**Product**
A humanoid traffic police robot that rides a scooter base, for patrols and road-safety campaigns.

**Who needs it, and why**
- An integrator is fitting it out for a university campus. It greets people in halls and corridors, signals with its arms and plays safety messages.
- It must look like an adult officer riding, with no cables in sight.

**Goals**
- 20 a year.
- 6 hours on a charge; overnight recharge from the site's 24 V, 5 A charger.
- 0.5 m/s, also up 1 in 12 ramps; sills of 20 mm, both ways.
- Raise either arm by 80 degrees within 4 s. The hands carry nothing.
- Turn the head 50 degrees to each side.

**Site limits**
- Height 1.45 to 1.85 m, width up to 750 mm, length up to 950 mm.
- Turn round in a corridor 1.6 m wide.
- Up to 90 kg, for the platform lift.
- Dry and indoors.
- The handlebar takes standard 22 mm grips.

**People around it**
- Someone will step on the base: 800 N anywhere on its top.
- Someone will lean on one grip: 150 N.
- A push of 80 N at chest height on level floor must not topple it.
- An arm presses with no more than 50 N at the fingertips.
- It stops for people, furniture and stair edges.
- Latching emergency stop with deliberate reset (ISO 13850).
- One person can wheel it away when it is dead.

**Service**
- Batteries and drive wheels are changed without taking the figure apart.

**Maker**
A builder of small-series service machines, with general metalworking, plastics, composites, joinery, finishing and electronics assembly, and the usual trade suppliers for castings, mouldings and drives.

# The design

## What visitors do to it

Four loads size the robot: 800 N on the base, 150 N on a grip, 80 N at the chest, and its own weight on a ramp. I budget 70 kg. The pieces add up nearer 80 kg, so I use 785 N for the drives and check toppling at 70 kg too. The centre of mass is estimated at 408 mm high and 174 mm ahead of the drive axle.

## Staying upright in a corridor

| Base | At the brief's limits | Verdict |
|---|---|---|
| Two wheels, self-balancing | 80 N at 1.32 m needs a lean of 26° (106 N m / 785 N = 135 mm, at 308 above the axle); falls when dead | No |
| Driven rear axle, steered front | At 45° lock and 503 wheelbase the nose sweeps nearly 2 m | No |
| Two driven wheels, two castors | Turns about its axle; the nose sweeps 1.44 m | Chosen |

The driven wheels sit at the rear, under the tail, with the castors 503 mm ahead. Two small wheels behind the axle hang 25 mm off the floor. They stay 5 mm clear when the robot drops off a 20 mm sill. If it rears up they land at 15°, before the balance point at 29° (atan 174/308, from the axle).

## Wheel drives

A 1 in 12 ramp with 2% rolling drag needs 785 × 0.103 = 81 N, or 4 N m per wheel. A 60 W brushless motor gives 0.19 N m × 50 × 0.8 = 7.6 N m, with a 15 N m peak. At 60 rpm a 200 mm wheel makes 0.63 m/s.

The wheel's weight must stay off the gearhead. Each wheel rides on its own 20 mm axle in two 6004 bearings, and a jaw coupling brings only torque. The wheel's middle lies 5 mm outside the outer bearing's, so the 1 kN on a wheel with someone standing over it loads that bearing with about 1.2 kN, against 5 kN static.

Both drives lie back to back in a folded steel trough, which unbolts downward. Spring-applied brakes hold the robot. Two levers under the tail open them by hand.

## A deck that can be stepped on

The shell's 3 mm ABS can't carry a person, so it only covers. Under its roof lie 15 mm of firm foam and a 12 mm plywood board on the top rails. Across the 345 mm span, 800 N gives 69 N m. Ahead of the legs, a strip 200 wide carries that at 14 MPa. Behind them only 80 is left, which alone would see 36 MPa: too near plywood's strength, so the board must be stiffened there before release. Four plywood ribs carry the bonnet beside the column.

## Figure and handlebar

The legs don't walk, so each is a 40 × 2 steel tube inside split covers. The 80 N push gives 38 N m at each foot, 18 MPa.

On the bar, 150 N acts 227 mm outside the stem: 34 N m in a 22 × 2 tube, 59 MPa. The column tube sees about 24 MPa at its foot.

## Arms that give way

Signalling needs one axis per shoulder. Powered elbows would add weight and pinch points for hands that carry nothing.

The 2 kg arm needs about 4 N m (2 × 9.81 × 0.2). A worm motor of 2.8 N m and a 3:1 spur stage give 8 N m at 30°/s. The worm holds the arm without a brake, but would also let a pushed arm break its teeth. So the large gear is squeezed between two friction discs by a disc spring at 1150 N. At a friction of 0.27 and a mean radius of 17.9 mm it slips at 11 N m. With the arm's weight on top, that is 15 / 0.383 = 39 N at the fingertips.

The shaft runs in two 6002 bearings. An encoder, two limit switches and rubber stops watch and end the travel.

The head turns on two 6805 bearings. A 1 N m servo and a 2:1 belt give 1.8 N m, and a pin in a slot ends the travel at 60° each way. A micro servo tilts the camera.

## Materials and processes at 20 a year

| Pieces | Material, process | What it asks of the shape |
|---|---|---|
| Frame, posts, handlebar | S235 tube and plate, sawn or laser-cut, bent, welded | Square-cut tubes; posts pilot in their plates |
| Torso sides, electronics and chest trays | 5052 sheet, laser-cut; all but the electronics tray bent | Housing and motor seats bored in one set-up |
| Beam, pelvis plate, arm plates | 6061 plate, laser-cut | Flat |
| Housings | 6061, turned | Round, bolted at a flange or face |
| Axles, shoulder shafts, gears | C45, turned, milled, hobbed | Keyways in the axles, flats on the shafts |
| Base shell, hatch, column halves | ABS, vacuum formed | Draft; openings routed afterwards |
| Figure's covers, wheel covers, pod | PA12, sintered, filled, painted | 2.5 to 3.5 mm walls, bosses built in |
| Deck board, ribs | Plywood, laser-cut | Halved and tenoned joints |
| Visor, lens, dome | Smoked acrylic, hot bent, formed, turned | Thin enough for camera and lamp |
| Circuit boards | FR4, two layers | Plugs that can't be swapped harmfully |

Moulds for some thirty different figure covers would stand idle at this volume. The base shell is too large to print well in one piece, and simple enough to form.

Bought: motors, wheels, castors, bearings, couplings, servos, batteries, drivers, computer, monitor and sensors.

## Power, stopping and hidden wires

Two 12 V, 24 Ah lead batteries hold 576 Wh. Six hours at an estimated 60 W take 360 Wh. Their 16 kg lie low, where weight helps.

Two lidars, seven sonars and four drop sensors watch the way. The front drop sensors look about 250 mm ahead of the castors. From 0.63 m/s, 1.5 m/s² and a 0.1 s delay take 195 mm. Backwards, and at the nose in a turn on the spot, speed is held to 0.3 m/s.

Two latching stop buttons in series, one on the back and one on the console, drop a contactor, which only a key pulls in again. With the back's alone, someone in front would have just the monitor's stop key, which only disables the drivers. An obstacle merely disables the drivers and closes the brakes.

Power and the back stop button's lead climb the left leg tube, signals the right. The column carries the leads of the monitor, the lower camera and the console's stop button. The slots at the tube tops are 28 × 14, so leads pass with their plugs on.

## Building and reaching it

1. Weld the frame, fit the deck board, then bolt on posts and column.
2. Lower the shell over them.
3. Add the drives from below, the wheels from the sides and the castors from below, then the electronics tray.
4. Set the bench-built torso on the pelvis plate and close its covers.
5. Fit handlebar, leg covers, arms, head, batteries and hatch.

With the hatch off, the batteries slide out astern. A wheel then comes off sideways once its cover is removed too. The electronics tray drops 115 mm and slides out between castor and drive wheel.

## Check against the brief

| Target | Verdict |
|---|---|
| 20 a year | Formed, cut and printed pieces suit it; the hours per robot are to be worked out |
| Size | Met: 1640 high, about 660 wide, 840 long |
| 1.6 m corridor | Met: 1.44 m |
| 90 kg | Met by estimate as drawn, 70 to 80 kg; what the stronger drives, deck stiffening, contact edges and cover add is to be worked out, and the whole to be weighed |
| 0.5 m/s, 1 in 12 | Met: 0.63 m/s, 4 of 7.6 N m |
| 20 mm sill | Down met; up missed: the castors need 271 × 40/30 = 361 N, the drives peak at 300 N. About 10 mm is possible. Stronger drives must go in before release, with room, drivers and fuses to match: the drive wheels too need 583 N (785 × 329/443) × 60 mm = 35 N m, and together peak at 30. Whether their tyres grip the edge, at 60/80 = 0.75, is to be tested |
| 6 hours, overnight charge | To be tested; 24 Ah / 5 A is about 5 h plus topping up |
| 800 N on the base | To be tested once the board is stiffened behind the legs; the shell's worst estimate is 27 MPa, beside the column opening, and ABS yields near 40 |
| 150 N on a grip | Met: 59 MPa in the bar, about 85 in the stem; S235 yields at 235 |
| 80 N push | To be tested; the castors lift at a calculated 90 N, at 70 kg |
| Arm 80° in 4 s | Met: 90° of travel, 80° in 2.7 s |
| 50 N at the fingertips | 39 N calculated; clutch to be set and tested |
| Head 50° | Met: 60° |
| People, furniture, stairs | To be tested |
| Emergency stop | Two latching buttons, with key reset; function and conformity to be tested |
| Wheeled when dead | The brakes open by hand; the push it takes is to be tested |
| Indoors, 22 mm grips | Met: the bar is 22 mm |
| No cables in sight | Missed by a little: the monitor's three leads and the stop button's are open to view for some 40 mm beside the stem, between pod and console, and from behind also under the console, which has no floor. A printed cover round the stem and under the console must hide them; how it parts round the stem, and what holds it, is to be worked out |
| Adult officer riding | Open: on its 380 mm deck the figure is only 1.26 m tall. The buyer must say whether it passes for an adult; the height limit leaves 210 mm |
| Greetings and messages | A 3 W speaker is in the chest; whether it carries in a hall is to be tested |
| Batteries and wheels | Met: the figure stays whole; only hatch, battery strap and keepers, and wheel covers come off |

Weak spots I accept:
- The castors lift at 335 N of thrust at 80 kg, but at 293 N at 70 kg, just under the drives' peak. The sill needs more than that, so the drivers limit acceleration instead of current.
- The one-piece base shell comes off only after the figure has been taken down.
- Each shoulder pinion holds by one set screw, which needs a test at 3.7 N m.
- At the ends of an arm's travel the clutch can't help: a push beyond them goes straight into the stops. How much these bear stays open, and must be calculated before release.

One I don't accept: there is no bumper. Before release, nose and tail need a soft contact edge that disables the drivers directly, and it has to be tested. How it follows the rounded shell, clear of lidar and sonars, is to be worked out. The edges can be only some 50 mm deep, for a length of 940 mm and a sweep of 1.54 m; the stop takes up to 195 mm, so at full speed they bottom out with some 145 mm to go. A quicker, harder stop must be worked out, and the top speed cut to the brief's 0.5 m/s: at a grip of 0.6 the braked wheels allow about 2.6 m/s², which takes some 77 mm from 0.63 m/s but 48 mm from 0.5 m/s, before any delay. The force on a leg must then be measured at that speed.

The model still has the weaker drives, and lacks the deck board's stiffening, the contact edges and the cover over the leads beside the stem.

design.py (build123d, millimetres) builds the pieces and their assembly, and ends with product, the parts list, where each made piece names the folder of its shop programs. Its other words: bodies: what moves as one, the first standing still; joins: how the copies of a body hold; joints: a tree, each at 0 in the pose drawn; stops: copies that meet at the end of a range; couples: gears, screws, belts and cables; rolls: how it runs on the floor; cables: drawn only; order: each copy with the way it comes from, and how far; show: about six seconds of the product at work; along: threaded on before the wire is fixed; yearly: how many are made in a year; spec: the ratings, loads, sizes and flows of such a product; drives: what moves each axis; tools: tool points with their payload. Part 1 of 6:

FILE: design.py
"""Humanoid patrol and road-safety robot, riding a two-wheel-drive scooter base.

The robot faces -y; the figure stands over x = y = 0. Its left is +x.
Covers and frame plates share that origin; turned pieces stand on their own axis, z.
"""
import functools
import math
from bisect import bisect
from itertools import accumulate

from build123d import *


# ---------------------------------------------------------------- main sizes
SKIRT_Z, DECK_Z = 125, 380
SHOULDER_Z, CHEST_TOP = 1320, 1410
LEG_X = 70
BAR_Y, BAR_Z, BAR_D, BAR_WALL, BAR_LENGTH = -250, 1078, 22, 2, 636  # 22: the standard grip size
GRIP_D, GRIP_LENGTH = 32, 138
COLUMN_Y, COLUMN_Z, COLUMN_LEAN = -480, 170, 8
WALL = 3
SHELL_SHEET, HATCH_SHEET, SHELL_WALL = 6, 5, 3
COLUMN_SHEET, COLUMN_WALL = 4, 3

# ---------------------------------------------------------------- outer bodies
# Smooth bodies: level, across from and to, deep from and to, fullness front and rear, widest line, narrowing ahead of it and behind it.
BASE = [(113, -288, 288, -588, 248, 4.8, 10, -250, 30, 4), (190, -278, 278, -583, 237, 6.4, 10, -250, 52, 8), (235, -271, 271, -574, 231, 7.5, 10, -245, 58, 10),
        (270, -266, 266, -552, 226, 8, 10, -240, 54, 13), (318, -258, 258, -480, 219, 8, 10, -220, 40, 16), (352, -248, 248, -416, 213, 7.5, 9, -200, 24, 18),
        (371, -233, 233, -372, 202, 7, 8, -180, 14, 19), (378.5, -213, 213, -338, 186, 7, 8, -160, 10, 18), (DECK_Z, -192, 192, -305, 166, 7, 8, -140, 8, 16)]
COLUMN = [(s, -w, w, -d, d, 2.3, 2.3, 0, 0, 0) for s, w, d in
          [(70, 101, 86), (145, 98, 82), (217, 85, 72), (330, 66, 58), (422, 53, 49), (535, 42, 42), (648, 38, 39), (840, 37, 38)]]
COLUMN_FROM, COLUMN_TO = 85, 825
POD_Z, POD_Y, POD_W, POD_H = 1023, -460, 88, 50
POD = [(y, -w, w, POD_Z - h, POD_Z + h, n, n, POD_Z, 0, 0) for y, w, h, n in
       [(POD_Y, POD_W, POD_H, 2), (-425, 86, 50, 2.1), (-385, 76, 50, 2.4), (-345, 62, 48, 2.7), (-315, 47, 39, 2.7), (-301, 33, 26, 2.5), (-297, 20, 14, 2.3)]]
CAP = [(x, -d, d, 1130, top, 3, n, mid, 0, 0) for x, d, top, n, mid in
       [(144, 101, 1424, 2.3, 1320), (185, 101, 1423, 2.5, 1320), (215, 100, 1418, 2.7, 1316), (250, 96, 1404, 2.9, 1304),
        (280, 89, 1379, 2.9, 1284), (308, 78, 1340, 2.8, 1252), (330, 66, 1298, 2.6, 1214), (339, 60, 1277, 2.5, 1196)]]
CAP_EDGE = [(130, 1100), (184, 1100), (184, 1388), (150, 1413), (150, 1440), (130, 1440)]  # cut away beside the chest
CAP_HEM, CAP_HEM_RISE = [(180, 1350), (195, 1296), (218, 1271), (248, 1263), (283, 1268), (307, 1280), (329, 1298), (345, 1316)], 7
CAP_BEAD = (7, 1.2)  # along the hem: width, height
CROWN = [(z, -w, w, f, r, n, 2.6, -5, 0, 0) for z, w, f, r, n in
         [(1578, 78, -91, 84, 3.2), (1598, 75, -87, 81, 3.1), (1616, 66, -76, 72, 3), (1630, 50, -57, 54, 2.8), (1637, 30, -36, 32, 2.5), (1639, 12, -17, 9, 2.2)]]

# Faceted bodies: level, across from and to, deep from and to, corner cut across on each side, corner cut deep.
BOOT = [(DECK_Z + 1, -36, 36, -168, 50, 13, 13, 26), (398, -39, 39, -172, 52, 15, 15, 28), (418, -39, 39, -168, 52, 16, 16, 28), (432, -38, 38, -138, 51, 17, 17, 26),
        (448, -39, 39, -62, 48, 19, 19, 20), (462, -38, 38, -42, 44, 17, 17, 16), (543, -45, 45, -48, 48, 22, 22, 18)]
SHIN = [(544, -38, 35, -40, 40, 12, 12, 12), (620, -39, 46, -45, 48, 13, 14, 14), (674, -40, 53, -47, 47, 13, 15, 15)]
KNEE = [(675, -43, 61, -56, 51, 16, 20, 18), (684, -45, 63, -61, 53, 17, 21, 20), (726, -45, 64, -62, 54, 18, 22, 20), (753, -44, 62, -57, 53, 20, 24, 18)]
KNEE_ARCH = [(-60, 660), (80, 660), (80, 706), (38, 753), (-22, 753), (-60, 706)]
KNEE_LAND = [(-55, 756), (-31, 730), (29, 730), (52, 756)]  # from the side: blunts the rim where the arch runs out against the thigh
THIGH = [(715, -38, 52, -47, 45, 16, 19, 17), (750, -38, 56, -50, 47, 17, 21, 18), (843, -39, 75, -58, 55, 16, 25, 22), (916, -40, 79, -60, 56, 15, 27, 24)]
HIP = [(917, -43, 84, -64, 59, 12, 24, 22), (943, -43, 96, -70, 64, 12, 28, 26), (969, -42, 98, -71, 65, 12, 29, 27), (995, -41, 89, -66, 61, 12, 27, 25), (1021, -38, 68, -50, 48, 12, 22, 20)]
HIP_RISE, HIP_Z, CROTCH = 11, 998, 25  # the groin line rises outward from the crotch
PELVIS = [(916, -150, 150, -52, 52, 40, 40, 16), (1000, -153, 153, -76, 76, 60, 60, 22), (1050, -153, 153, -78, 78, 60, 60, 22), (1076, -149, 149, -75, 75, 58, 58, 22)]
WAIST = [(1078, -146, 146, -72, 72, 56, 56, 21), (1100, -148, 148, -73, 73, 58, 58, 21), (1128, -107, 107, -66, 66, 50, 50, 22), (1142, -106, 106, -66, 66, 50, 50, 22)]
CHEST = [(1135, -112, 112, -73, 73, 60, 60, 24), (1272, -177, 177, -94, 94, 97, 97, 34), (1308, -181, 181, -100, 100, 99, 99, 38),
         (1385, -180, 180, -96, 96, 98, 98, 38), (CHEST_TOP, -146, 146, -78, 78, 64, 64, 34)]
BREASTPLATE = [(1233, -80, 80, -99, -20, 5, 5, 6), (1310, -81, 81, -110, -20, 5, 5, 6), (1390, -81, 81, -106, -20, 5, 5, 6), (1404, -79, 79, -92, -20, 5, 5, 6)]
BREAST_RIB = [(1228, 74, 83, -101, -76, 2, 2, 2), (1310, 75, 84, -114, -90, 2, 2, 2), (1394, 75, 84, -110, -80, 2, 2, 2), (1416, 75, 83, -96, -40, 2, 2, 2)]
PLINTH = [(-119, [(-49, 1268), (49, 1268), (56, 1314), (36, 1352), (-36, 1352), (-56, 1314)]), (-100, [(-55, 1259), (55, 1259), (63, 1315), (40, 1358), (-40, 1358), (-63, 1315)])]
KEEL = [(-103, [(-33, 1186), (33, 1186), (56, 1208), (73, 1229), (-73, 1229), (-56, 1208)]), (-76, [(-38, 1172), (38, 1172), (64, 1200), (84, 1235), (-84, 1235), (-64, 1200)])]
KEEL_SCOOP = [(-105, [(-30, 1191), (30, 1191), (62, 1222), (-62, 1222)]), (-92, [(-26, 1203), (26, 1203), (42, 1217), (-42, 1217)])]
BACKPACK = [(1150, -58, 58, 20, 80, 8, 8, 8), (1172, -66, 66, 20, 112, 12, 12, 12), (1385, -76, 76, 20, 112, 12, 12, 12), (1404, -72, 72, 20, 92, 10, 10, 10)]
UPPER_ARM = [(1179, 204, 272, -53, 44, 9, 11, 14), (1240, 202, 274, -55, 47, 10, 12, 15), (1286, 202, 274, -53, 46, 10, 12, 15)]
ELBOW = [(1112, 213, 266, -53, 14, 6, 6, 8), (1124, 206, 271, -53, 36, 8, 9, 12), (1148, 204, 272, -53, 44, 9, 11, 14), (1178, 204, 272, -53, 44, 9, 11, 14)]
FOREARM = [(-180, 216, 266, 1100, 1139, 7, 7, 7), (-125, 206, 275, 1104, 1161, 14, 14, 13), (-54, 203, 276, 1113, 1178, 15, 15, 14)]
PALM = [(-256, 217, 268, 1100, 1116, 4, 4, 4), (-228, 216, 269, 1100, 1126, 8, 8, 7), (-181, 218, 264, 1101, 1137, 7, 7, 7)]
FINGER_X, FINGER_PITCH, FINGER_D, THUMB_D, FINGER_TIPS = 223, 13.3, 11, 13, (1050, 1044, 1046, 1055)
FINGER = [(-246, 1109), (-270, 1102), (-280, 1075)]  # knuckles; the hand stays 5 off the grip, for the scatter of the welded posts
THUMB = [(226, -205, 1116), (209, -232, 1112), (195, -250, 1107)]
# Face: level, half width of the mask, its front, half width of the cheeks, their front, the back of the head.
FACE = [(1415, 29, -69, 42, -30, 48), (1443, 32, -76, 53, -33, 62), (1480, 39, -82, 67, -38, 76), (1523, 55, -84, 78, -44, 83)]
VISOR_Z, VISOR_H, VISOR_T, VISOR_GLUE = 1525, 58, 2, 0.1
VISOR_HALF, VISOR_BACK, VISOR_SIDE, VISOR_CORNER, VISOR_TURN, VISOR_BOW = 80, 20, 65, 42, 75, 160
TEMPLE_Y, TEMPLE_Z, TEMPLE_D, TEMPLE_T, TEMPLE_PEG = 0, 1548, 28, 5, 6
HEAD_REAR, HEAD_REAR_R = 86, 60
RING_Z, RING_D, DOME_D, DOME_WALL = 1321, 96, 66, 2
CONSOLE_W, CONSOLE_L, CONSOLE_T, CONSOLE_SLOPE, CONSOLE_RISE, CONSOLE_FRONT = 356, 114, 2, 35, 22, 22
TABLET, TABLET_Y, TABLET_HOLES = (186, 100, 12), 37, (150, 44)
COLLAR_PAD, COLLAR_PAD_X = (42, 20, 3), 106

# ---------------------------------------------------------------- standard parts
PITCH = {2: 0.4, 2.5: 0.45, 3: 0.5, 4: 0.7, 5: 0.8, 6: 1, 8: 1.25, 10: 1.5}
FREE = {2: 2.4, 3: 3.4, 4: 4.5, 5: 5.5, 6: 6.6, 8: 9}  # clearance holes
# Tapping screws: clearance hole, pilot hole, head, height of the head.
TAPPING = {2.2: (2.6, 1.7, 4.2, 1.8), 2.9: (3.3, 2.3, 5.5, 2.4), 3.5: (4, 2.8, 6.6, 2.9), 4.2: (4.7, 3.3, 8, 3.5)}
# Ball bearings: bore, outside, width, outside of the inner ring.
B6004, B6002, B6805, RING_EDGE = (20, 42, 12, 27), (15, 32, 9, 20.4), (25, 37, 7, 28.8), 0.3
SEAT_FIT = 0.02  # their seats are N7
STANDOFF_D, STANDOFF_L, BOARD_T, BOARD_CORNER = 4.2, 10, 1.6, 2
WELD_NUT, WELD_NUT_HOLE = (14, 6.5, 10.4, 0.9), 10.5  # DIN 929 M8: across flats, height, pilot, its length
CLINCH_NUT = (8.7, 2, 6.4, 0.9)  # M5: body, its height, shank, its length
CLIP_BASE, CLIP_BORE, CLIP_RISE = 19, 12, 9
PILOT_FIT = 0.04
EDGE_BREAK = 0.3  # on cut sheet that a hand meets

# ---------------------------------------------------------------- chassis
AXLE_Y, WHEEL_D, WHEEL_W, TRACK = 120, 200, 40, 460  # as far back as the shell allows, so that peak torque doesn't lift the nose
AXLE_Z = WHEEL_D / 2
PLATE_Z, PLATE_T = 128, 3
TROUGH_HALF, TROUGH_FLOOR, TROUGH_W, TROUGH_LIP, TROUGH_BOLT_X, TROUGH_WINDOW, TROUGH_VENT = 70, 38, 400, 105, 135, (250, 56), (230, 96)
MOTOR_WELL, NUT_POCKET = (332, 136), 17.5
PLATE_EDGE = [(194, -549), (194, -481), (226, -481), (244, -460), (272, -330), (272, 6), (200, 6), (200, 229), (192, 237), (162, 237), (154, 229)]
NOSE_WINDOW, BAY_WINDOW, EAR_WINDOW, EAR_WINDOWS = (170, 64), (170, 50), (36, 96), (492, 143, 0, -157)
SIDE_WINDOW, SIDE_WINDOW_X, NOSE_SIDE_Y = (60, 44), 134, -492
TUBE, TUBE_WALL, TUBE_R, RAIL_X, BAY = 25, 2, 3, 185, 185
RAIL_L, TOP_RAIL_L, TOP_RAIL_Y, UPRIGHT_L, WAY_X, WAY_D = 770, 480, -55, 169, 83, 14
CROSS_L = 2 * RAIL_X - TUBE
FRAME_Z = PLATE_Z + PLATE_T
RAIL_TOP = FRAME_Z + TUBE
FRAME_TOP = RAIL_TOP + UPRIGHT_L + TUBE
PAD_T, PAD_SPAN, DECK_W, DECK_SPAN, DECK_SLOT = 8, 105, 250, 125, (36, 100)
# The deck is stepped on, and sat on. Board and pad: width, front, rear.
DECK_BOARD, DECK_PAD, DECK_BOARD_T, DECK_SCREW_X, DECK_CORNER = (384, -360, 150), (340, -335, 145), 12, 150, (50, 6)
BOARD_TOP = FRAME_TOP + DECK_BOARD_T
DECK_PAD_T = DECK_Z - SHELL_WALL - BOARD_TOP
# Four ribs of the same plywood carry the bonnet, two on each side of the column.
RIB_X, RIB_CURVE, RIB_SEAT, RIB_TENON, WOOD_FIT = (114, 167), 50, (15, 24), 60, 0.2
RIB_TOP = [(-345, BOARD_TOP), (-357, BOARD_TOP), (-386, 352), (-440, 326), (-505, 288)]
RIB_WINDOW = [(-508, 192), (-430, 192), (-356, 332), (-484, 272)]
SOLE_X, TAPE = (96, 185), (12, 10)
FLANGE, FLANGE_T, FLANGE_HOLES = 90, 6, 70  # four M8 on a 70 square
POST_D, POST_WALL, POST_L, POST_Z = 40, 2, 684, FRAME_TOP
FLANGE_PLAY, POST_PLAY = 0.2, 0.4  # each tube passes through its flange, and is the pilot in the plate below
COLUMN_L, COLUMN_FOOT, COLUMN_SLOT = 844, 14, 42
PLUG_HEAD, PLUG_SPIGOT, PLUG_SLOT, PLUG_SCREWS = 6, 8, (28, 14), (12, 25)  # the slot passes USB and HDMI plugs
BATTERY = (166, 175, 125)  # 12 V 24 Ah sealed lead
BATTERY_X, BATTERY_ROOM, TRAY_T, TRAY_W, TRAY_END, TRAY_SIDE, TRAY_WINDOW = 83, 179, 1.5, 341, 220, 30, (110, 120)  # the tray takes cases 2 over size
KEEPER, KEEPER_T, KEEPER_SCREWS = (58, 40), 3, (5, 12)  # behind each battery's outer corner
BATTERY_SOCKET, SOCKET_SCREWS = (16, 48, 36), 20
BATTERY_Z = RAIL_TOP + TRAY_T
LUG_BAR, LUG_L, LUG_HOLE_Z, LUG_LEAN, BUSH_L, SHELL_HOLE = (25, 6), 36, 152, 9, 8, 7
LUGS = [(-300, 282, -2), (-157, 281.5, 1.5), (-14, 277.5, 1)]  # y, outside of the shell, turn of the wall
WHEEL_ARCH, ARCH_CORNER, ARCH_LAP, ARCH_BOSS = (12, 220), 4, 20, (9, 11)  # the arch's front and top; it is open toward the hatch
ARCH_SCREWS, ARCH_LEAN = [(40, 261.9, 0.5), (156, 257, 7)], 12  # y, outside of the shell, turn of the wall
HATCH_SEAM, HATCH_GAP, HATCH_Y, HATCH_Z, HATCH_LEAN, HATCH_WINDOW = 184, 1, 223, 234, 8, (264, 40)
VENT_D, VENT_PITCH, VENT_COUNT, VENT_Z = 10, 20, (13, 2), -45
GASKET_T, GASKET_FITTED = 1.5, 1.2
HATCH_HOLES, HATCH_BAR, HATCH_POST_L = (354, 130), (15, 6), 178
PANEL_Y, PANEL_Z, PANEL_H, PANEL_LIP, PANEL_T = 202, 325, 44, 36, 2
PANEL_HOLE, PANEL_UNITS = 22.5, (-110, -70, -30)  # 22.5: the standard hole for panel switches
FUSES_X, FUSES_CUT, FUSES_SCREWS = 65, (100, 20), 110
COLUMN_HOLE, COLUMN_HOLE_Y, LEG_SLOT, LEG_SLOT_Y = (202, 180), -466, (46, 144), -49
CASTOR_X, CASTOR_Y, CASTOR_D, CASTOR_TRAIL, CASTOR_HOLES = 182, -415, 100, 32, (60, 80)
PEDAL_W, PEDAL_REACH, PEDAL_Z = 70, 103, (70, 112)
TAIL_X, TAIL_D, TAIL_REACH, TAIL_LIFT, TAIL_BOLTS = 100, 50, 31, 25, (85, 107)  # the anti-tip wheels stay clear down a sill of 20, and at the foot of a 1 in 8 ramp
LIDAR_Y, LIDAR, LIDAR_HOLES, LIDAR_SPAN, LIDAR_EAR = -485, 56, (40, 40), 188, 16  # one ahead of the castors; the other, ahead of the drive wheels, sees both flanks
PLATE_PORTS, PLATE_PORT = (-385, -102), 24
SENSOR_HOLE, SENSOR_D, SENSOR_L, SENSOR_PROUD = 20, 17.8, 24, 1.5
# Flush sonars: x, y, z, turn, rise.
BONNET_SONAR = (150, -492, 310, 5, 60)  # looks ahead and up, at people and table tops
NOSE_SONARS = [(0, -581.5, 200, 0, 7), (140, -579.5, 200, 6, 7)]  # square to the nose, they look along the path, at seats, rails and glass doors
REAR_SONAR = (155, 64)
# Each drop sensor sits on a V of strip, and looks at the floor ahead of or behind the wheels, and outside them.
DROP_STRIP, DROP_FOOT, DROP_TAB, DROP_HOLE, DROP_FOLD, DROP_TURN = (30, 2), 24, 41, 26, 60, 45
FRONT_DROP, REAR_DROP, DROP_WAY, DROP_WAY_D = (-508, 129), (187, 80), (160, 107), 10

# ---------------------------------------------------------------- wheel drives, measured outward from the middle of the robot
GEARHEAD_X, GEARHEAD, GEARHEAD_CIRCLE, GEARHEAD_PILOT, GEARHEAD_SHAFT = 134, 90, 104, 44, 15  # 90 square gearhead, four M6 on 104
BRACKET_T, BRACKET_BEND, BRACKET_W, BRACKET_TOP, BRACKET_TOE = 6, 7.5, 110, 150, 198
BRACKET_FEET = (21, 84, 176)
HOUSING_X, HOUSING_L, HOUSING_D, HOUSING_FLANGE, HOUSING_FLANGE_T, HOUSING_CIRCLE = 140, 91, 52, 78, 7, 64
HOUSING_MOUTH, HOUSING_WAIST, BEARING_GAP = 56, 37, 10
AXLE_X, AXLE_STUB, AXLE_COLLAR, AXLE_COLLAR_D, AXLE_SEATS, AXLE_L = 174, 20, 3, 25, 34, 85.5
STUB_KEY, WHEEL_KEY = (5, 18, 10, 3), (6, 20, 71.5, 3.5)  # DIN 6885: width, length, place on the axle, depth of the keyway
COUPLING_X, COUPLING_D, COUPLING_L, COUPLING_HUB, COUPLING_KEYWAY = 143, 30, 50, 18.5, 9.8  # jaw coupling, size 14, with long steel hubs: 77 MPa on the keys at peak torque
SPIDER_T, SPIDER_BORE, SPIDER_RING = 10, 10, 16
GEARHEAD_SHAFT_L, WHEEL_FACE = 28, 260
BRAKE_X, BRAKE_D, MOTOR_PLUG_X, LEVER_D, LEVER_SLOT = 25, 74, 54, 9, (30, 14)
BRAKE_SWITCH, BRAKE_SWITCH_X, BRAKE_SWITCH_HOLES = (10, 20, 6.5), 12, 9.5  # subminiature size

# ---------------------------------------------------------------- electronics bay
# The tray closes a well in the support plate from below; half of each outline, from the rear.
BAY_TRAY = [(176, -78), (226, -92), (226, -118), (176, -146), (176, -274), (226, -302), (226, -328), (164, -328), (164, -360), (135, -360), (135, -412)]
BAY_WELL = [(166, -86), (166, -312), (162, -324), (162, -354), (125, -354), (125, -402)]
BAY_T, BAY_Z, BAY_BOLTS, BAY_DROP = 3, PLATE_Z, (424, 210, 0, -210), 115
AIR_SLOT, AIR_SLOTS, BOND_Y = (120, 8), (190, 16, 0, -217), -217
# Bought units on the tray: middle, size, screw pattern.
DRIVER = ((128, -146), (64, 100, 30), (50, 86))
CONTACTOR = ((-45, -142), (50, 64, 56), (36, 0))
NEGATIVE_BUS = ((40, -142), (24, 90, 22), (0, 70))
COMPUTER = ((-95, -294), (130, 112, 46), (100, 100))
RADIO = ((88, -377), (56, 36, 18), (40, 0))
CUT_OUT = ((0, -244), (42, 58, 20), (0, 44))
POWER_BOARD_AT, POWER_BOARD, POWER_BOARD_HOLES = (92, -302), (120, 90), (110, 80)
POWER_PLUGS = {"supply": (-40, 34), "coil": (-20, 36), "stop": (-2, 36), "reset": (13, 36), "charger": (25, 36), "enable": (38, 36),
               "computer": (-38, -34), "column": (-18, -36), "body": (-4, -36), "radio": (12, -36), "watch": (32, -36), "brakes": (50, 24), "console stop": (-11, -20)}

# ---------------------------------------------------------------- column head
FORMER_AT, FORMER_T, FORMER_SCREWS, SLIDE = 330, 20, 30, 0.6
POD_SCREW, POD_WALL_Y, POD_LID_Y, POD_LID_SCREWS, POD_NOTCH = 832, -428, -414, (45, -388), (62, 1012, 1052)
RIM_W, RIM_T, RIM_SCREWS = 8, 8, (74, 12)
LENS_SKIRT, LENS_DRAFT, LENS_RISE, LENS_T, LENS_SHEET, LENS_GLUE = 5, 5, 16, 2.2, 2.5, 0.15
STEM_W, STEM_T, STEM_BEND, STEM_TOE, STEM_HEEL, STEM_OVER = 44, 8, 10, 22, 30, 16
CAMERA, CAMERA_HOLES, CONSOLE_PORT, CONSOLE_PORT_Y = 32, 28, (70, 24), 47  # the slot takes the monitor's HDMI, USB and 12 V plugs side by side
SOCKET_PITCH, SOCKET_DEPTH = 21, 7
CONSOLE_STOP_X = 135  # the second stop button, beside the monitor

# ---------------------------------------------------------------- torso frame
PELVIS_Z = POST_Z + POST_L + PLUG_HEAD
SLAB_T, PELVIS_PLATE, PELVIS_SCREWS = 8, (240, 116), (104, 44)
TORSO_Z, BEAM_Z = PELVIS_Z + SLAB_T, 1381
DRIVER_WAY = 11  # holes for a straight driver
SIDE_T, SIDE_LOW_X, SIDE_X, SIDE_KINK_Z, SIDE_KINK, SIDE_FOOT, SIDE_LIP, SIDE_LOW_W, SIDE_W = 4, 90, 120, 1166, 25, 118, 146, 80, 120
FOOT_SCREWS, LIP_SCREWS, TOP_SCREWS = (108, 25), (137, 32), (100, 28)
FLANK_Y, WAIST_SCREW_Z, CHEST_SCREW_Z = 22, 1112, 1151
BEAM_W, BEAM_D = 290, 96
SPINE_Y, SPINE_T, SPINE_W, SPINE_LIP, SPINE_SCREWS, SPINE_PORT, SPINE_PORTS = 55, 2, 110, 29, (40, 38), (80, 30), (1140, 1340)
BODY_BOARD_Z, BODY_BOARD, BODY_BOARD_HOLES = 1245, (106, 146), (96, 136)
BODY_PLUGS = {"power": (-28, -59), "logic": (-10, -64), "signal": (20, -64), "left motor": (-44, -44), "right motor": (44, -44), "left encoder": (-44, 12), "right encoder": (44, 12),
              "left low": (-47, 30), "right low": (47, 30), "left high": (-47, 48), "right high": (47, 48),
              "neck": (-28, 64), "head": (0, 64), "lamp": (28, 64), "fan": (-47, -16), "speaker": (47, -16)}
STOP_BUTTON_Z, FAN_Z, FAN, FAN_HOLES = 1362, 1215, 40, 32
RING_Y, RING_T, RING_CIRCLE, LAMP_Y, DOME_FLANGE, DOME_RISE = -119, 8, 83, -105, (72, 2), 8
SPEAKER_Z, SPEAKER_Y, SPEAKER_HOLES = 1210, -79, 48
LEG_SCREWS, LEG_SCREW_X = {"boot": 500, "shin": 610, "knee": 698, "thigh": 835, "hip cap": 955}, 28
LEG_CLIP_Z, MAST_CLIP = 1082, (-3, 1490)

# ---------------------------------------------------------------- shoulders, measured outward from the middle of the robot
MODULE, PINION_TEETH, GEAR_TEETH, BACKLASH, PINION_TURN = 1.5, 20, 60, 0.1, 25
CENTRES = MODULE * (PINION_TEETH + GEAR_TEETH) / 2
GEAR_X, GEAR_W, PINION_W, PINION_HUB, PINION_HUB_L, PINION_BORE = 94.5, 10, 12, 20, 10, 8
GEAR_HOLES, GEAR_HOLE_D, GEAR_HOLE_COUNT = 68, 11, 10
WORM_HOLES, WORM_PILOT = [(-12, 14), (-12, -14), (26, 14), (26, -14)], 14
BARREL_X, BARREL_END, BARREL_D, BARREL_PILOT, BARREL_FLANGE, BARREL_FLANGE_T, BARREL_CIRCLE, BARREL_BORE = 116.5, 200, 40, 38, 64, 10, 52, 28
SHAFT_X, SHAFT_NECK, SHAFT_THREAD, SHAFT_FLAT, SHAFT_FLAT_L, SHAFT_BORE, SHAFT_BORE_L = 80.5, 20, 11, 5.9, 31, 8, 40
CLUTCH_NUT, TAB_WASHER, TAB_TONGUE = (25, 5), (21, 28, 1), (4, 6)  # DIN 981 KM2 and DIN 5406 MB2; the tongue's width, and how near it comes to the axis
ARM_X, ARM_FLANGE, ARM_FLANGE_T, ARM_CIRCLE, ARM_PILOT, ARM_PILOT_L = 220, 52, 8, 40, 16, 3  # four M5 on a 40 circle
CLUTCH_D, CLUTCH_T, LINING_T, LUG_T, LUG_W, LUG_R = 50, 3, 1.5, 5, 12, 45
DISC_SPRING, SPRING_H = (31.5, 16.3, 1.25), 1.8  # DIN 2093 B 31.5, 2.15 high when free; at 1150 N the clutch slips at 11 N m
LIFT, SENSE_R, BUFFER_D, BUFFER_L, STOP_SPACER = 90, 40, 14, 10, 4
ENCODER_SPAN, ENCODER_SPACER, ENCODER_BOARD, ENCODER_PLUG = 106, 45, (116, 24), 36
MAGNET_D, MAGNET_H, MAGNET_SUNK, HOLDER_D, HOLDER_L, HOLDER_SPIGOT = 6, 3, 2.5, 10, 6, 4
ARM_T, ARM_W, ARM_TOP, ARM_BOTTOM = 8, 60, 1354, 1129
ELBOW_Z, FOREARM_DROP, FOREARM_FROM, FOREARM_L, ELBOW_BOLTS, ELBOW_ACCESS, WRIST_SCREW = 1151, 10, 27, 208, 34, 11, 165
CAP_SCREWS, CAP_WEB_Z, UPPER_ARM_SCREWS, ELBOW_SCREW, ELBOW_CLAMP, CLAMP_EAR = (1343, 1320), 1310, (1265, 1205), 1168, (19, 54, 6), 4

# ---------------------------------------------------------------- neck and head
PAN, TILT = 60, 20
NECK_Z, NECK_D, NECK_L, NECK_PILOT, NECK_PILOT_L, NECK_CIRCLE, NECK_WAIST = BEAM_Z + SLAB_T, 66, 36, 42, 6, 55, 33
SPINDLE_Z, SPINDLE_BORE, SPINDLE_STEP, SPINDLE_FLANGE_T, HEAD_CIRCLE = 1358, 17, 1.5, 7.5, 46
HEAD_Z = NECK_Z + NECK_L + SPINDLE_STEP + SPINDLE_FLANGE_T
PIN_D, PIN_HOLE, PIN_R, SLOT_W, SLOT_DEPTH = 4, 3.98, 26, 5, 4
PULLEY_R, SERVO_PULLEY_R, BELT_Z, BELT_W, BELT_T, SERVO_Y = 18.8, 9.3, 1360, 6, 1.3, -54.2  # GT2: 60 and 30 teeth, a belt of 200
SERVO_OFFSET, SERVO_HOLES, SERVO_POSTS, SERVO_PLATE_T, SERVO_SPACER, BELT_TAKE_UP = 10, (48, 10), (70, 18), 3, 35, 2
SERVO_Z, PULLEY_L = BEAM_Z - SERVO_SPACER, 18
HEAD_FLOOR, MAST_T, MAST_X, EYE_Y, EYE_Z = 4, 2, 32, -45, 1554
TILT_OFFSET, TILT_HOLES, HORN_HOLES, HORN_T = 5.5, 28, 18, 1.5
CROWN_SCREW_Z, CROWN_SCREWS = 1533, (35, 145)

# ================================================================ modelling helpers
SUB, CUT = Mode.SUBTRACT, Mode.INTERSECT
LOW = (Align.CENTER, Align.CENTER, Align.MIN)
X, Y, Z = Vector(1, 0, 0), Vector(0, 1, 0), Vector(0, 0, 1)
SIDES = (1, -1)


def sin(a):
    return math.sin(math.radians(a))


def cos(a):
    return math.cos(math.radians(a))


def tan(a):
    return math.tan(math.radians(a))


def circle_of(d, count=4, first=45):
    """The places on a bolt circle."""
    return [(d / 2 * cos(first + 360 * k / count), d / 2 * sin(first + 360 * k / count)) for k in range(count)]


def grid(w, h, x=0, y=0):
    """The corners of a hole pattern."""
    return [(x + i * w / 2, y + j * h / 2) for i in SIDES for j in SIDES]


def whole(half):
    """A symmetric outline from its +x half."""
    return [*half, *[(-x, y) for x, y in half[::-1]]]


def point(axis, level, u, v):
    return {"Z": Vector(u, v, level), "Y": Vector(u, level, v), "X": Vector(level, u, v)}[axis]


def eased(rows, count):
    """Rows at even steps, on curves that pass through the given ones and never overshoot them."""
    steps = [math.hypot(b[0] - a[0], max(abs(v - u) for u, v in zip(a[1:5], b[1:5]))) for a, b in zip(rows, rows[1:])]
    rates = [[(v - u) / h for u, v in zip(a, b)] for a, b, h in zip(rows, rows[1:], steps)]
    slopes = [rates[0], *([2 * p * q / (p + q) if p * q > 0 else 0 for p, q in zip(a, b)] for a, b in zip(rates, rates[1:])), rates[-1]]
    out = []
    for i in range(count):
        s, k = i * sum(steps) / (count - 1), 0
        while k < len(steps) - 1 and s > steps[k]:
            s, k = s - steps[k], k + 1
        t, h = s / steps[k], steps[k]
        out.append([(1 + 2 * t) * (1 - t) ** 2 * a + t * (1 - t) ** 2 * h * p + t * t * (3 - 2 * t) * b + t * t * (t - 1) * h * q
                    for a, b, p, q in zip(rows[k], rows[k + 1], slopes[k], slopes[k + 1])])
    return out


def oval(row, count):
    """Points at even steps round one full-bodied section, from the middle of its first side."""
    _, u0, u1, v0, v1, n0, n1, mid, taper, waist = row
    fine = []
    for k in range(721):
        a = k / 4 - 90
        n, reach = (n0, mid - v0) if a < 0 else (n1, v1 - mid)
        r = (abs(cos(a)) ** n + abs(sin(a)) ** n) ** (-1 / n)
        t = min(max(r * sin(a) / 0.6, 0), 1)
        less = taper * (r * sin(a)) ** 2 if a < 0 else waist * t * t * (3 - 2 * t)
        fine.append((((u1 - u0) / 2 - less) * r * cos(a), mid + reach * r * sin(a)))
    run = [0, *accumulate(math.dist(a, b) for a, b in zip(fine, fine[1:]))]
    half = [fine[0]]
    for k in range(1, count // 2):
        s = run[-1] * k / (count // 2)
        i = bisect(run, s) - 1
        half.append(tuple(a + (b - a) * (s - run[i]) / (run[i + 1] - run[i]) for a, b in zip(fine[i], fine[i + 1])))
    return [((u0 + u1) / 2 + u, v) for u, v in [*half, fine[-1], *((-u, v) for u, v in half[:0:-1])]]


def skin(rows, axis, wall=0, shut=False, count=32, steps=14, seam=0):
    """A smooth solid through rows. With wall, the room inside it; shut: the last row is a closed, flat end."""
    rows, way = eased(rows, steps), point(axis, 1, 0, 0)
    rings = [[point(axis, r[0], *p) for p in oval(r, count)] for r in rows]
    if wall:
        inner = []
        for i, ring in enumerate(rings):
            centre, moved = sum(ring, Vector()) / count, []
            for k, p in enumerate(ring):
                normal = (ring[(k + 1) % count] - ring[k - 1]).cross(rings[min(i + 1, steps - 1)][k] - rings[max(i - 1, 0)][k]).normalized()
                flat = normal - way * normal.dot(way)
                if flat.dot(p - centre) < 0:
                    normal, flat = -normal, -flat
                if shut and i == steps - 1:
                    moved.append(p - way * wall - flat * wall)
                else:
                    moved.append(p - (flat / flat.dot(flat) if i in (0, steps - 1) else normal) * wall)
            inner.append(moved)
        rings = inner
    return Solid.make_loft([Wire([Edge.make_spline(r[seam:] + r[:seam], periodic=True, parameters=list(range(count + 1)))]) for r in rings])


def inset(points, by):
    """A polygon, counter-clockwise, with every side moved inward."""
    out = []
    for a, b, c in zip([points[-1], *points], points, [*points[1:], points[0]]):
        n, m = (Vector(p[1] - q[1], q[0] - p[0]).normalized() for p, q in ((a, b), (b, c)))
        shift = (n + m) * (by / (1 + n.dot(m)))
        out.append((b[0] + shift.X, b[1] + shift.Y))
    return out


def softened(corners, radius):
    """A closed outline with rounded corners."""
    arcs = []
    for a, b, c in zip([corners[-1], *corners], corners, [*corners[1:], corners[0]]):
        u, v = (a - b).normalized(), (c - b).normalized()
        half = u.get_angle(v) / 2
        leg = min(radius / tan(half), 0.42 * (a - b).length, 0.42 * (c - b).length)
        r = leg * tan(half)
        arcs.append((b + u * leg, b + (u + v).normalized() * (r / sin(half) - r), b + v * leg))
    return Wire([e for p, q in zip(arcs, [*arcs[1:], arcs[0]]) for e in (Edge.make_three_point_arc(*p), Edge.make_line(p[2], q[0]))])


def octagon(row):
    level, u0, u1, v0, v1, c0, c1, deep = row
    return level, [(u0 + c0, v0), (u1 - c1, v0), (u1, v0 + deep), (u1, v1 - deep), (u1 - c1, v1), (u0 + c0, v1), (u0, v1 - deep), (u0, v0 + deep)]


def facets(rows, axis="Z", wall=0, ends=(0, 0), radius=6, ruled=True):
    """A faceted solid with soft edges through rows. With wall, the room inside it; ends: how far that stops short of each end."""
    rows = [list(octagon(r) if len(r) > 2 else r) for r in rows]
    rows[0][0] += ends[0]
    rows[-1][0] -= ends[1]
    return Solid.make_loft([softened([point(axis, level, *p) for p in inset(points, wall)], max(radius - wall, 1.5)) for level, points in rows], ruled)


def rod(start, way, d, length, mode=Mode.ADD):
    """Adds a round boss to the piece that is being built."""
    with Locations(Plane(origin=start, z_dir=way)):
        Cylinder(d / 2, length, align=LOW, mode=mode)


def bore(start, way, d, length):
    """Cuts a round hole."""
    rod(start, way, d, length, SUB)


def block(x, y, z, mode=Mode.ADD):
    """Adds or cuts a block between pairs of limits."""
    with Locations((min(x), min(y), min(z))):
        Box(abs(x[1] - x[0]), abs(y[1] - y[0]), abs(z[1] - z[0]), align=Align.MIN, mode=mode)


def front_view(points):
    """A polygon in x and z, as a sketch to extrude along y."""
    with BuildSketch(Plane.XZ) as s:
        Polygon(*points, align=None)
    return s.sketch


def mirrored(part):
    with BuildPart() as p:
        add(part)
        mirror(about=Plane.YZ, mode=Mode.REPLACE)
    return p.part


def tapped(start, way, d, depth):
    """Cuts a blind thread, with the tap drill going three pitches further."""
    bore(start, way, d, depth)
    bore(start, way, d - PITCH[d], depth + 3 * PITCH[d])


def counterbored(seat, out, d, head, grip=4):
    """Cuts a screw's way: its head bears grip from the seat and is sunk from outside."""
    bore(seat, out, d, grip)
    bore(Vector(seat) + Vector(out) * grip, out, head, 120)


def turned(*points):
    """A half section in radius and height, as a sketch to revolve about z."""
    return front_view(points)


def folded(plane, corners, t, radius=None):
    """The section of a folded sheet round the corners of its middle line; the inside radius is one thickness unless given."""
    points, sides = [Vector(c) for c in corners], []
    ways = [(b - a).normalized() for a, b in zip(points, points[1:])]
    for side in SIDES:
        left = [Vector(-w.Y, w.X) * (side * t / 2) for w in ways]
        edges, at = [], points[0] + left[0]
        for k in range(1, len(points) - 1):
            u, v = ways[k - 1], ways[k]
            leg = ((radius or t) + t / 2) * tan(u.get_angle(v) / 2)
            start, end = points[k] - u * leg + left[k - 1], points[k] + v * leg + left[k]
            edges += [Edge.make_line(at, start), Edge.make_tangent_arc(start, u, end)]
            at = end
        sides.append([*edges, Edge.make_line(at, points[-1] + left[-1])])
    ends = [Edge.make_line(sides[0][k] @ p, sides[1][k] @ p) for k, p in ((0, 0), (-1, 1))]
    return plane * Face(Wire([*sides[0], *sides[1], *ends]))


def edges_broken(sheet, t):
    """A folded sheet with both sides of its outline and windows chamfered; round holes are left."""
    with BuildPart() as p:
        add(sheet)
        rims = [face for face in p.faces() if sum(abs(edge.length - t) < 0.01 for edge in face.edges()) >= 2]
        chamfer([edge for edge in {edge for face in rims for edge in face.edges()} if abs(edge.length - t) > 0.01], EDGE_BREAK)
    return p.part


def teeth(count):
    """An involute spur gear of 20 degrees, with a tooth on +x."""
    pitch = MODULE * count / 2
    base, root, tip = pitch * cos(20), pitch - 1.25 * MODULE, pitch + MODULE
    involute = lambda r: math.degrees(math.sqrt(max((r / base) ** 2 - 1, 0)) - math.acos(min(base / r, 1)))
    half = lambda r: math.degrees((math.pi * MODULE / 2 - BACKLASH) / 2 / pitch) + involute(pitch) - involute(r)
    radii = [root + (tip - root) * k / 5 for k in range(6)]
    polar = lambda r, a: Vector(r * cos(a), r * sin(a))
    step = 360 / count
    tooth = [Edge.make_spline([polar(r, -half(r)) for r in radii]), Edge.make_three_point_arc(polar(tip, -half(tip)), polar(tip, 0), polar(tip, half(tip))),
             Edge.make_spline([polar(r, half(r)) for r in radii[::-1]]), Edge.make_three_point_arc(polar(root, half(root)), polar(root, step / 2), polar(root, step - half(root)))]
    return Face(Wire([edge.rotate(Axis.Z, k * step) for k in range(count) for edge in tooth]))


def facing(at, out):
    """The place of a screw or unit whose own z points the way out."""
    return Location(Plane(origin=at, z_dir=out))


def up(z, turn=0):
    return Location((0, 0, z), (0, 0, turn))


def spot(place, x=0, y=0, z=0):
    return (place * Location((x, y, z))).position


# ================================================================ places that several pieces share
HERE, ABOUT, OVER = Location(), up(0, 180), Location((0, 0, 0), (180, 0, 0))
OUTWARD = Location(Plane(origin=(0, 0, 0), x_dir=Y, z_dir=X))
DRIVES = [Location((0, AXLE_Y, 0)) * half for half in (HERE, ABOUT)]
AXLES = [drive * up(AXLE_Z) * OUTWARD for drive in DRIVES]
SHOULDERS = [half * up(SHOULDER_Z) * OUTWARD for half in (HERE, ABOUT)]
SHAFTS = [shoulder * up(0, 90 + side * LIFT / 2) for shoulder, side in zip(SHOULDERS, SIDES)]  # x runs along the lug
PINION_AT = (-CENTRES * sin(PINION_TURN), -CENTRES * cos(PINION_TURN))
PINIONS = [shoulder * Location((*PINION_AT, 0), (0, 0, 90 - PINION_TURN)) for shoulder in SHOULDERS]
BUFFER_TURN = LIFT / 2 + math.degrees(math.asin((LUG_W + BUFFER_D) / 2 / SENSE_R))
BUFFERS = [(side * SENSE_R * sin(BUFFER_TURN), SENSE_R * cos(BUFFER_TURN)) for side in SIDES]
LIMITS = [(side * SENSE_R * sin(LIFT / 2), SENSE_R * cos(LIFT / 2)) for side in SIDES]
LEGS = [Location((side * LEG_X, 0, 0)) for side in SIDES]
CASTORS = [Location((side * CASTOR_X, CASTOR_Y, 0)) for side in SIDES]
TROUGH_BACK = AXLE_Y + TROUGH_HALF + PLATE_T
TAILS = [Location((side * TAIL_X, TROUGH_BACK, 0)) for side in SIDES]
TAIL_BOLTS_AT = [Location(Plane(origin=spot(tail, z=z), x_dir=-X, z_dir=Y)) for tail in TAILS for z in TAIL_BOLTS]
FRONT_SONARS = [facing((side * x, y, z), (side * sin(turn) * cos(rise), -cos(turn) * cos(rise), sin(rise)))
                for x, y, z, turn, rise in (BONNET_SONAR, *NOSE_SONARS) for side in (SIDES if x else (1,))]
REAR_SONARS = [facing((side * REAR_SONAR[0], TROUGH_BACK, REAR_SONAR[1]), Y) for side in SIDES]
DROP_BRACKETS = [*[Location(Plane(origin=(side * (RAIL_X + TUBE / 2), *FRONT_DROP), x_dir=(0, -sin(DROP_TURN), -cos(DROP_TURN)), z_dir=X * side)) for side in SIDES],
                 *[Location(Plane(origin=(side * REAR_DROP[0], TROUGH_BACK, REAR_DROP[1]), x_dir=(side * sin(DROP_TURN), 0, -cos(DROP_TURN)), z_dir=Y)) for side in SIDES]]
ON_DROP_TAB = Location((0, 0, DROP_STRIP[1] / 2), (0, DROP_FOLD, 0)) * Location((-DROP_HOLE, 0, DROP_STRIP[1] / 2))
DROP_SENSORS = [bracket * ON_DROP_TAB for bracket in DROP_BRACKETS]
DROP_WAYS = [facing((side * DROP_WAY[0], TROUGH_BACK, DROP_WAY[1]), Y) for side in SIDES]
BRAKE_SWITCHES = [Location(Plane(origin=(side * BRAKE_SWITCH_X, AXLE_Y + TROUGH_HALF, AXLE_Z), x_dir=X * side, z_dir=-Y)) for side in SIDES]
SWITCH_HOLES = [(-2, side * BRAKE_SWITCH_HOLES / 2) for side in SIDES]
ON_COLUMN = Location((0, COLUMN_Y, COLUMN_Z), (-COLUMN_LEAN, 0, 0))
ON_STEM = ON_COLUMN * up(COLUMN_L + PLUG_HEAD)
ON_CONSOLE = Location((0, BAR_Y, BAR_Z), (CONSOLE_SLOPE, 0, 0))
ON_HATCH = Location((0, HATCH_Y, HATCH_Z), (HATCH_LEAN, 0, 0)) * Location(Plane(origin=(0, 0, 0), x_dir=-X, z_dir=Y))
ON_PANEL = Location(Plane(origin=(0, PANEL_Y, PANEL_Z), x_dir=-X, z_dir=Y))
ON_BODY_BOARD = Location(Plane(origin=(0, SPINE_Y - SPINE_T + STANDOFF_L, BODY_BOARD_Z), x_dir=-X, z_dir=Y))
ON_POWER_BOARD = Location((*POWER_BOARD_AT, BAY_Z - BAY_T + STANDOFF_L))
ENCODERS = [shoulder * up(SIDE_X - SIDE_T - ENCODER_SPACER - BOARD_T) for shoulder in SHOULDERS]
ON_RING = Location(Plane(origin=(0, RING_Y, RING_Z), x_dir=X, z_dir=-Y))
ON_SERVO = Location((0, SERVO_Y, SERVO_Z))
ON_EYE = Location((0, EYE_Y, EYE_Z))
FOREARM_X = ARM_X + ARM_T + TUBE / 2
FOREARMS = [Location((side * FOREARM_X, 0, ELBOW_Z), (FOREARM_DROP, 0, 0)) for side in SIDES]
# The shell's six screws: on its outside, z pointing out.
SHELL_SCREWS = [Location((side * x, y, LUG_HOLE_Z), (0, 0, side * turn + 90 - side * 90)) * Location((0, 0, 0), (0, 90 - LUG_LEAN, 0)) for y, x, turn in LUGS for side in SIDES]
ARCH_SCREWS_AT = [facing((side * x, y, WHEEL_ARCH[1] + ARCH_LAP / 2), (side * cos(turn) * cos(ARCH_LEAN), sin(turn) * cos(ARCH_LEAN), sin(ARCH_LEAN))) for side in SIDES for y, x, turn in ARCH_SCREWS]
LUG_FACE = SHELL_WALL + BUSH_L - 0.5
LUG_HOLE = (LUG_HOLE_Z - FRAME_Z - (LUG_FACE + LUG_BAR[1] / 2) * sin(LUG_LEAN)) / cos(LUG_LEAN)
HATCH_POST_FOOT = (HATCH_Z - FRAME_Z - HATCH_BAR[1] / 2 * sin(HATCH_LEAN)) / cos(HATCH_LEAN)
CROWN_PLACES = [facing((HEAD_REAR_R * cos(a) + math.copysign(VISOR_HALF - HEAD_REAR_R, cos(a)), HEAD_REAR - HEAD_REAR_R + HEAD_REAR_R * sin(a), CROWN_SCREW_Z), (cos(a), sin(a), 0)) for a in CROWN_SCREWS]
FOOT_HOLES = grid(*BRACKET_FEET)
TROUGH_BOLTS = grid(2 * TROUGH_BOLT_X, BAY, 0, AXLE_Y)
CASTOR_BOLTS = [xy for side in SIDES for xy in grid(*CASTOR_HOLES, side * CASTOR_X, CASTOR_Y)]
WELD_NUTS = [*CASTOR_BOLTS, *TROUGH_BOLTS, *grid(*BAY_BOLTS)]
RAIL_Y = AXLE_Y + (BAY + TUBE - RAIL_L) / 2
BAY_TUBES, UPRIGHTS_Y = (-DECK_SPAN / 2, AXLE_Y - BAY / 2, AXLE_Y + BAY / 2), (-DECK_SPAN / 2, (BATTERY_ROOM - TUBE) / 2)
DECK_SCREWS, SOLE_SCREWS = grid(2 * DECK_SCREW_X, DECK_SPAN), grid(2 * DECK_SCREW_X, PAD_SPAN, 0, COLUMN_Y)
BAY_WINDOW_Y = sum(BAY_TUBES[:2]) / 2
LIDAR_SCREWS = [(side * LIDAR_SPAN / 2, y) for y in (LIDAR_Y, BAY_WINDOW_Y) for side in SIDES]
FOOT_NUTS, LIP_NUTS = (grid(2 * x, 2 * y) for x, y in (FOOT_SCREWS, LIP_SCREWS))
SPINE_NUTS = [(side * SPINE_SCREWS[0], SPINE_SCREWS[1]) for side in SIDES]
SERVO_POST_HOLES = grid(*SERVO_POSTS, SERVO_OFFSET)
BAY_UNITS = [DRIVER, ((-DRIVER[0][0], DRIVER[0][1]), *DRIVER[1:]), CONTACTOR, NEGATIVE_BUS, COMPUTER, RADIO, CUT_OUT]
BAY_HOLES = [hole for at, _, holes in BAY_UNITS for hole in sorted(set(grid(*holes, *at)))]


# ================================================================ welded frame
def square_tube(length):
    with BuildPart() as p:
        with BuildSketch():
            RectangleRounded(TUBE, TUBE, TUBE_R)
            RectangleRounded(TUBE - 2 * TUBE_WALL, TUBE - 2 * TUBE_WALL, TUBE_R - TUBE_WALL, mode=SUB)
        extrude(amount=length / 2, both=True)
    return p.part


@functools.cache
def make_side_rail():
    with BuildPart() as p:
        add(square_tube(RAIL_L))
        bore((TUBE / 2, 0, RAIL_Y - BOND_Y), -X, TAPPING[4.2][1], TUBE)  # for the bonding screw
    return p.part


@functools.cache
def make_upright():
    """x points outward and y to the rear. The pilots take a battery's keeper and socket; in the front pair they vent the weld."""
    with BuildPart() as p:
        add(square_tube(UPRIGHT_L))
        for side in SIDES:
            bore((KEEPER_SCREWS[0], TUBE / 2, side * KEEPER_SCREWS[1]), -Y, TAPPING[4.2][1], TUBE_WALL)
            bore((TUBE / 2, 0, side * SOCKET_SCREWS / 2), -X, TAPPING[3.5][1], TUBE_WALL)
    return p.part


@functools.cache
def make_top_rail():
    return square_tube(TOP_RAIL_L)


@functools.cache
def make_cross_tube():
    """y is up. The pilots take the deck board, and under the column the ribs' soles."""
    with BuildPart() as p:
        add(square_tube(CROSS_L))
        for side in SIDES:
            bore((0, TUBE / 2, side * DECK_SCREW_X), -Y, TAPPING[4.2][1], TUBE_WALL)
    return p.part


@functools.cache
def make_bay_tube():
    """Lies under the battery tray; y is up."""
    with BuildPart() as p:
        add(square_tube(CROSS_L))
        for side in SIDES:
            bore((TUBE / 2, 0, side * WAY_X), -X, WAY_D, TUBE)  # cable ways
            bore((0, -TUBE / 2, side * TROUGH_BOLT_X), Y, NUT_POCKET, TUBE_WALL)  # over the trough's weld nuts
    return p.part


@functools.cache
def make_battery_keeper():
    """Its origin lies on the middle of the upright."""
    with BuildPart() as p:
        with BuildSketch():
            with Locations(((TUBE - KEEPER[0]) / 2, 0)):
                RectangleRounded(*KEEPER, 4)
            with Locations((KEEPER_SCREWS[0], 0)), GridLocations(0, 2 * KEEPER_SCREWS[1], 1, 2):
                Circle(TAPPING[4.2][0] / 2, mode=SUB)
        extrude(amount=KEEPER_T)
    return p.part

def make_support_plate():
    """Flat; castors, drive trough, lidars and electronics tray are all screwed to it from below."""
    with BuildPart() as p:
        with BuildSketch(Plane.XY.offset(PLATE_Z)) as plan:
            Polygon(*whole(PLATE_EDGE), align=None)
            Polygon(*whole(BAY_WELL[::-1]), align=None, mode=SUB)
            with Locations((0, AXLE_Y)):
                Rectangle(*MOTOR_WELL, mode=SUB)
            fillet(plan.vertices(), 4)
            for size, places in ((NOSE_WINDOW, [(0, COLUMN_Y)]), (BAY_WINDOW, [(0, BAY_WINDOW_Y)]), (EAR_WINDOW, grid(*EAR_WINDOWS)),
                                 (SIDE_WINDOW, [(side * SIDE_WINDOW_X, y) for side in SIDES for y in (NOSE_SIDE_Y, BAY_WINDOW_Y)])):
                with Locations(*places):
                    RectangleRounded(*size, 10, mode=SUB)
            with Locations(*WELD_NUTS):
                Circle(WELD_NUT_HOLE / 2, mode=SUB)
            with Locations(*LIDAR_SCREWS):
                Circle(2, mode=SUB)  # M4
        extrude(amount=PLATE_T)
    return p.part


def folded_trough():
    """Carries both drives, and drops out with them. Its rear wall takes the anti-tip wheels, two sonars and the brakes' switches, and lets their levers out."""
    t = PLATE_T
    high, low, half = PLATE_Z - t / 2, TROUGH_FLOOR - t / 2, TROUGH_HALF + t / 2
    with BuildPart() as p:
        extrude(folded(Plane.YZ, whole([(TROUGH_LIP, high), (half, high), (half, low)]), t), TROUGH_W / 2, both=True)
        for x, y in TROUGH_BOLTS:
            bore((x, y - AXLE_Y, PLATE_Z), -Z, FREE[8], t)
        for side in SIDES:
            for x, y in FOOT_HOLES:
                bore((side * x, y, TROUGH_FLOOR), -Z, FREE[6], t)
        with BuildSketch(Plane.XZ.offset(-TROUGH_HALF)):
            with Locations((0, AXLE_Z)), GridLocations(2 * BRAKE_X + LEVER_SLOT[0] - LEVER_SLOT[1], 0, 2, 1):
                SlotOverall(*LEVER_SLOT)  # each lever opens its brake outward
            with Locations(*[(side * TAIL_X, z) for side in SIDES for z in TAIL_BOLTS]):
                Circle(WELD_NUT_HOLE / 2)
            with Locations((0, REAR_SONAR[1])), GridLocations(2 * REAR_SONAR[0], 0, 2, 1):
                Circle(SENSOR_HOLE / 2)
            with Locations((0, DROP_WAY[1])), GridLocations(2 * DROP_WAY[0], 0, 2, 1):
                Circle(DROP_WAY_D / 2)
            with Locations(*[(side * (BRAKE_SWITCH_X + x), AXLE_Z + z) for side in SIDES for x, z in SWITCH_HOLES]):
                Circle(1)  # M2
        extrude(amount=-t, mode=SUB)
        with BuildSketch(Plane.XZ.offset(TROUGH_HALF)), Locations((0, (high + low) / 2)):
            RectangleRounded(*TROUGH_WINDOW, 12)  # air for the motors
        extrude(amount=t, mode=SUB)
        with BuildSketch(Plane.XY.offset(TROUGH_FLOOR)):
            RectangleRounded(*TROUGH_VENT, 20)
        extrude(amount=-t, mode=SUB)
    return p.part


def make_drive_trough():
    return edges_broken(folded_trough(), PLATE_T)


@functools.cache
def make_drop_bracket():
    """Its foot is welded on z = 0, and its fold lies toward +x."""
    w, t = DROP_STRIP
    with BuildPart() as p:
        extrude(folded(Plane.XZ, [(-DROP_FOOT, t / 2), (0, t / 2), (-DROP_TAB * cos(DROP_FOLD), t / 2 + DROP_TAB * sin(DROP_FOLD))], t), w / 2, both=True)
        fillet(p.edges().filter_by(ON_DROP_TAB.z_axis).group_by(Axis.Z)[-1], 6)
        bore(ON_DROP_TAB.position, -ON_DROP_TAB.z_axis.direction, SENSOR_HOLE, t)
    return p.part


def flange_pad(w, d, places):
    with BuildPart() as p:
        with BuildSketch():
            RectangleRounded(w, d, 8)
            with Locations(*[xy for x in places for xy in grid(FLANGE_HOLES, FLANGE_HOLES, x)]):
                Circle(4, mode=SUB)  # M8
        extrude(amount=PAD_T)
    return p.part


def column_slot(z, t, play):
    """Cuts the leaning column's way through a plate whose underside lies at height z."""
    with BuildSketch() as s, Locations((0, (z + t / 2 - COLUMN_Z) * tan(COLUMN_LEAN))):
        SlotOverall(COLUMN_SLOT, POST_D + play, rotation=90)
    extrude(s.sketch, t, mode=SUB)


DECK_D = DECK_SPAN + 10


def make_deck_plate():
    with BuildPart() as p:
        add(flange_pad(DECK_W, DECK_D, (LEG_X, -LEG_X)))
        with BuildSketch():
            SlotOverall(*DECK_SLOT[::-1], rotation=90)
            with GridLocations(2 * LEG_X, 0, 2, 1):
                Circle((POST_D + POST_PLAY) / 2)
        extrude(amount=PAD_T, mode=SUB)
    return p.part


def make_column_pad():
    with BuildPart() as p:
        add(flange_pad(FLANGE + 10, PAD_SPAN + 10, (0,)))
        column_slot(RAIL_TOP, PAD_T, POST_PLAY)
    return p.part


def deck_layer(size, t, hole):
    w, front, rear = size
    with BuildPart() as p:
        with BuildSketch() as plan:
            with Locations((0, (front + rear) / 2)):
                Rectangle(w, rear - front)
            for end, radius in zip((-1, 0), DECK_CORNER):
                fillet(plan.vertices().group_by(Axis.Y)[end], radius)
            RectangleRounded(DECK_W + 6, DECK_D + 6, 8, mode=SUB)
            with Locations(*DECK_SCREWS):
                Circle(hole / 2, mode=SUB)
        extrude(amount=t)
    return p.part


RIBS, RIB_Z = [side * x for side in SIDES for x in RIB_X], RAIL_TOP + DECK_BOARD_T


def make_deck_board():
    """Lies on the top rails and is halved into the bonnet's ribs; it carries whoever steps on the shell."""
    half = (DECK_BOARD_T + WOOD_FIT) / 2
    with BuildPart() as p:
        add(deck_layer(DECK_BOARD, DECK_BOARD_T, TAPPING[4.2][0]))
        for x in RIBS:
            block((x - half, x + half), (DECK_BOARD[1], RIB_TOP[0][0] + WOOD_FIT / 2), (0, DECK_BOARD_T), SUB)
    return p.part


def make_deck_pad():
    """Beds the shell's roof on the board."""
    return deck_layer(DECK_PAD, DECK_PAD_T, DECK_PAD_T + 1)


@functools.cache
def make_bonnet_rib():
    """Stands on a tenon in its sole, over the two tubes that carry the column; the deck board lies on its seat."""
    (rear, _), toe, heel = RIB_TOP[0], COLUMN_Y - (PAD_SPAN + TUBE) / 2 + 5, COLUMN_Y + (PAD_SPAN + TUBE) / 2
    seat, chin = (rear + RIB_SEAT[0], FRAME_TOP), (rear + RIB_SEAT[0], FRAME_TOP - RIB_SEAT[1])
    with BuildPart() as p:
        with BuildSketch(Plane.YZ):
            with BuildLine():
                FilletPolyline(*RIB_TOP, radius=RIB_CURVE)
                Polyline(RIB_TOP[-1], (toe, RIB_Z), (heel, RIB_Z), chin, seat, (rear, FRAME_TOP), RIB_TOP[0])
            make_face()
            with Locations((COLUMN_Y, RIB_Z)):
                Rectangle(RIB_TENON, 2 * DECK_BOARD_T)
        extrude(amount=DECK_BOARD_T / 2, both=True)
        with BuildSketch(Plane.YZ) as window:
            Polygon(*RIB_WINDOW, align=None)
            fillet(window.vertices(), 12)
        extrude(amount=DECK_BOARD_T, both=True, mode=SUB)
    return p.part


@functools.cache
def make_rib_sole():
    """The left one; turned round, it is the right one."""
    with BuildPart() as p:
        with BuildSketch():
            with Locations((sum(SOLE_X) / 2, 0)):
                RectangleRounded(SOLE_X[1] - SOLE_X[0], PAD_SPAN + TUBE, 6)
            with Locations(*[(x, 0) for x in RIB_X]):
                Rectangle(DECK_BOARD_T + WOOD_FIT, RIB_TENON + WOOD_FIT, mode=SUB)
            with Locations((DECK_SCREW_X, 0)), GridLocations(0, PAD_SPAN, 1, 2):
                Circle(TAPPING[4.2][0] / 2, mode=SUB)
        extrude(amount=DECK_BOARD_T)
    return p.part


@functools.cache
def make_lidar_plate():
    """Bridges a window in the support plate from below."""
    ear = (LIDAR_SPAN + LIDAR_EAR) / 2
    with BuildPart() as p:
        with BuildSketch() as plan:
            Polygon(*whole([(LIDAR / 2, -LIDAR / 2), (ear, -LIDAR_EAR / 2), (ear, LIDAR_EAR / 2), (LIDAR / 2, LIDAR / 2)]), align=None)
            fillet(plan.vertices(), 5)
            with GridLocations(LIDAR_SPAN, 0, 2, 1):
                Circle(FREE[4] / 2, mode=SUB)
            with GridLocations(*LIDAR_HOLES, 2, 2):
                Circle(FREE[3] / 2, mode=SUB)
        extrude(amount=BAY_T)
    return p.part
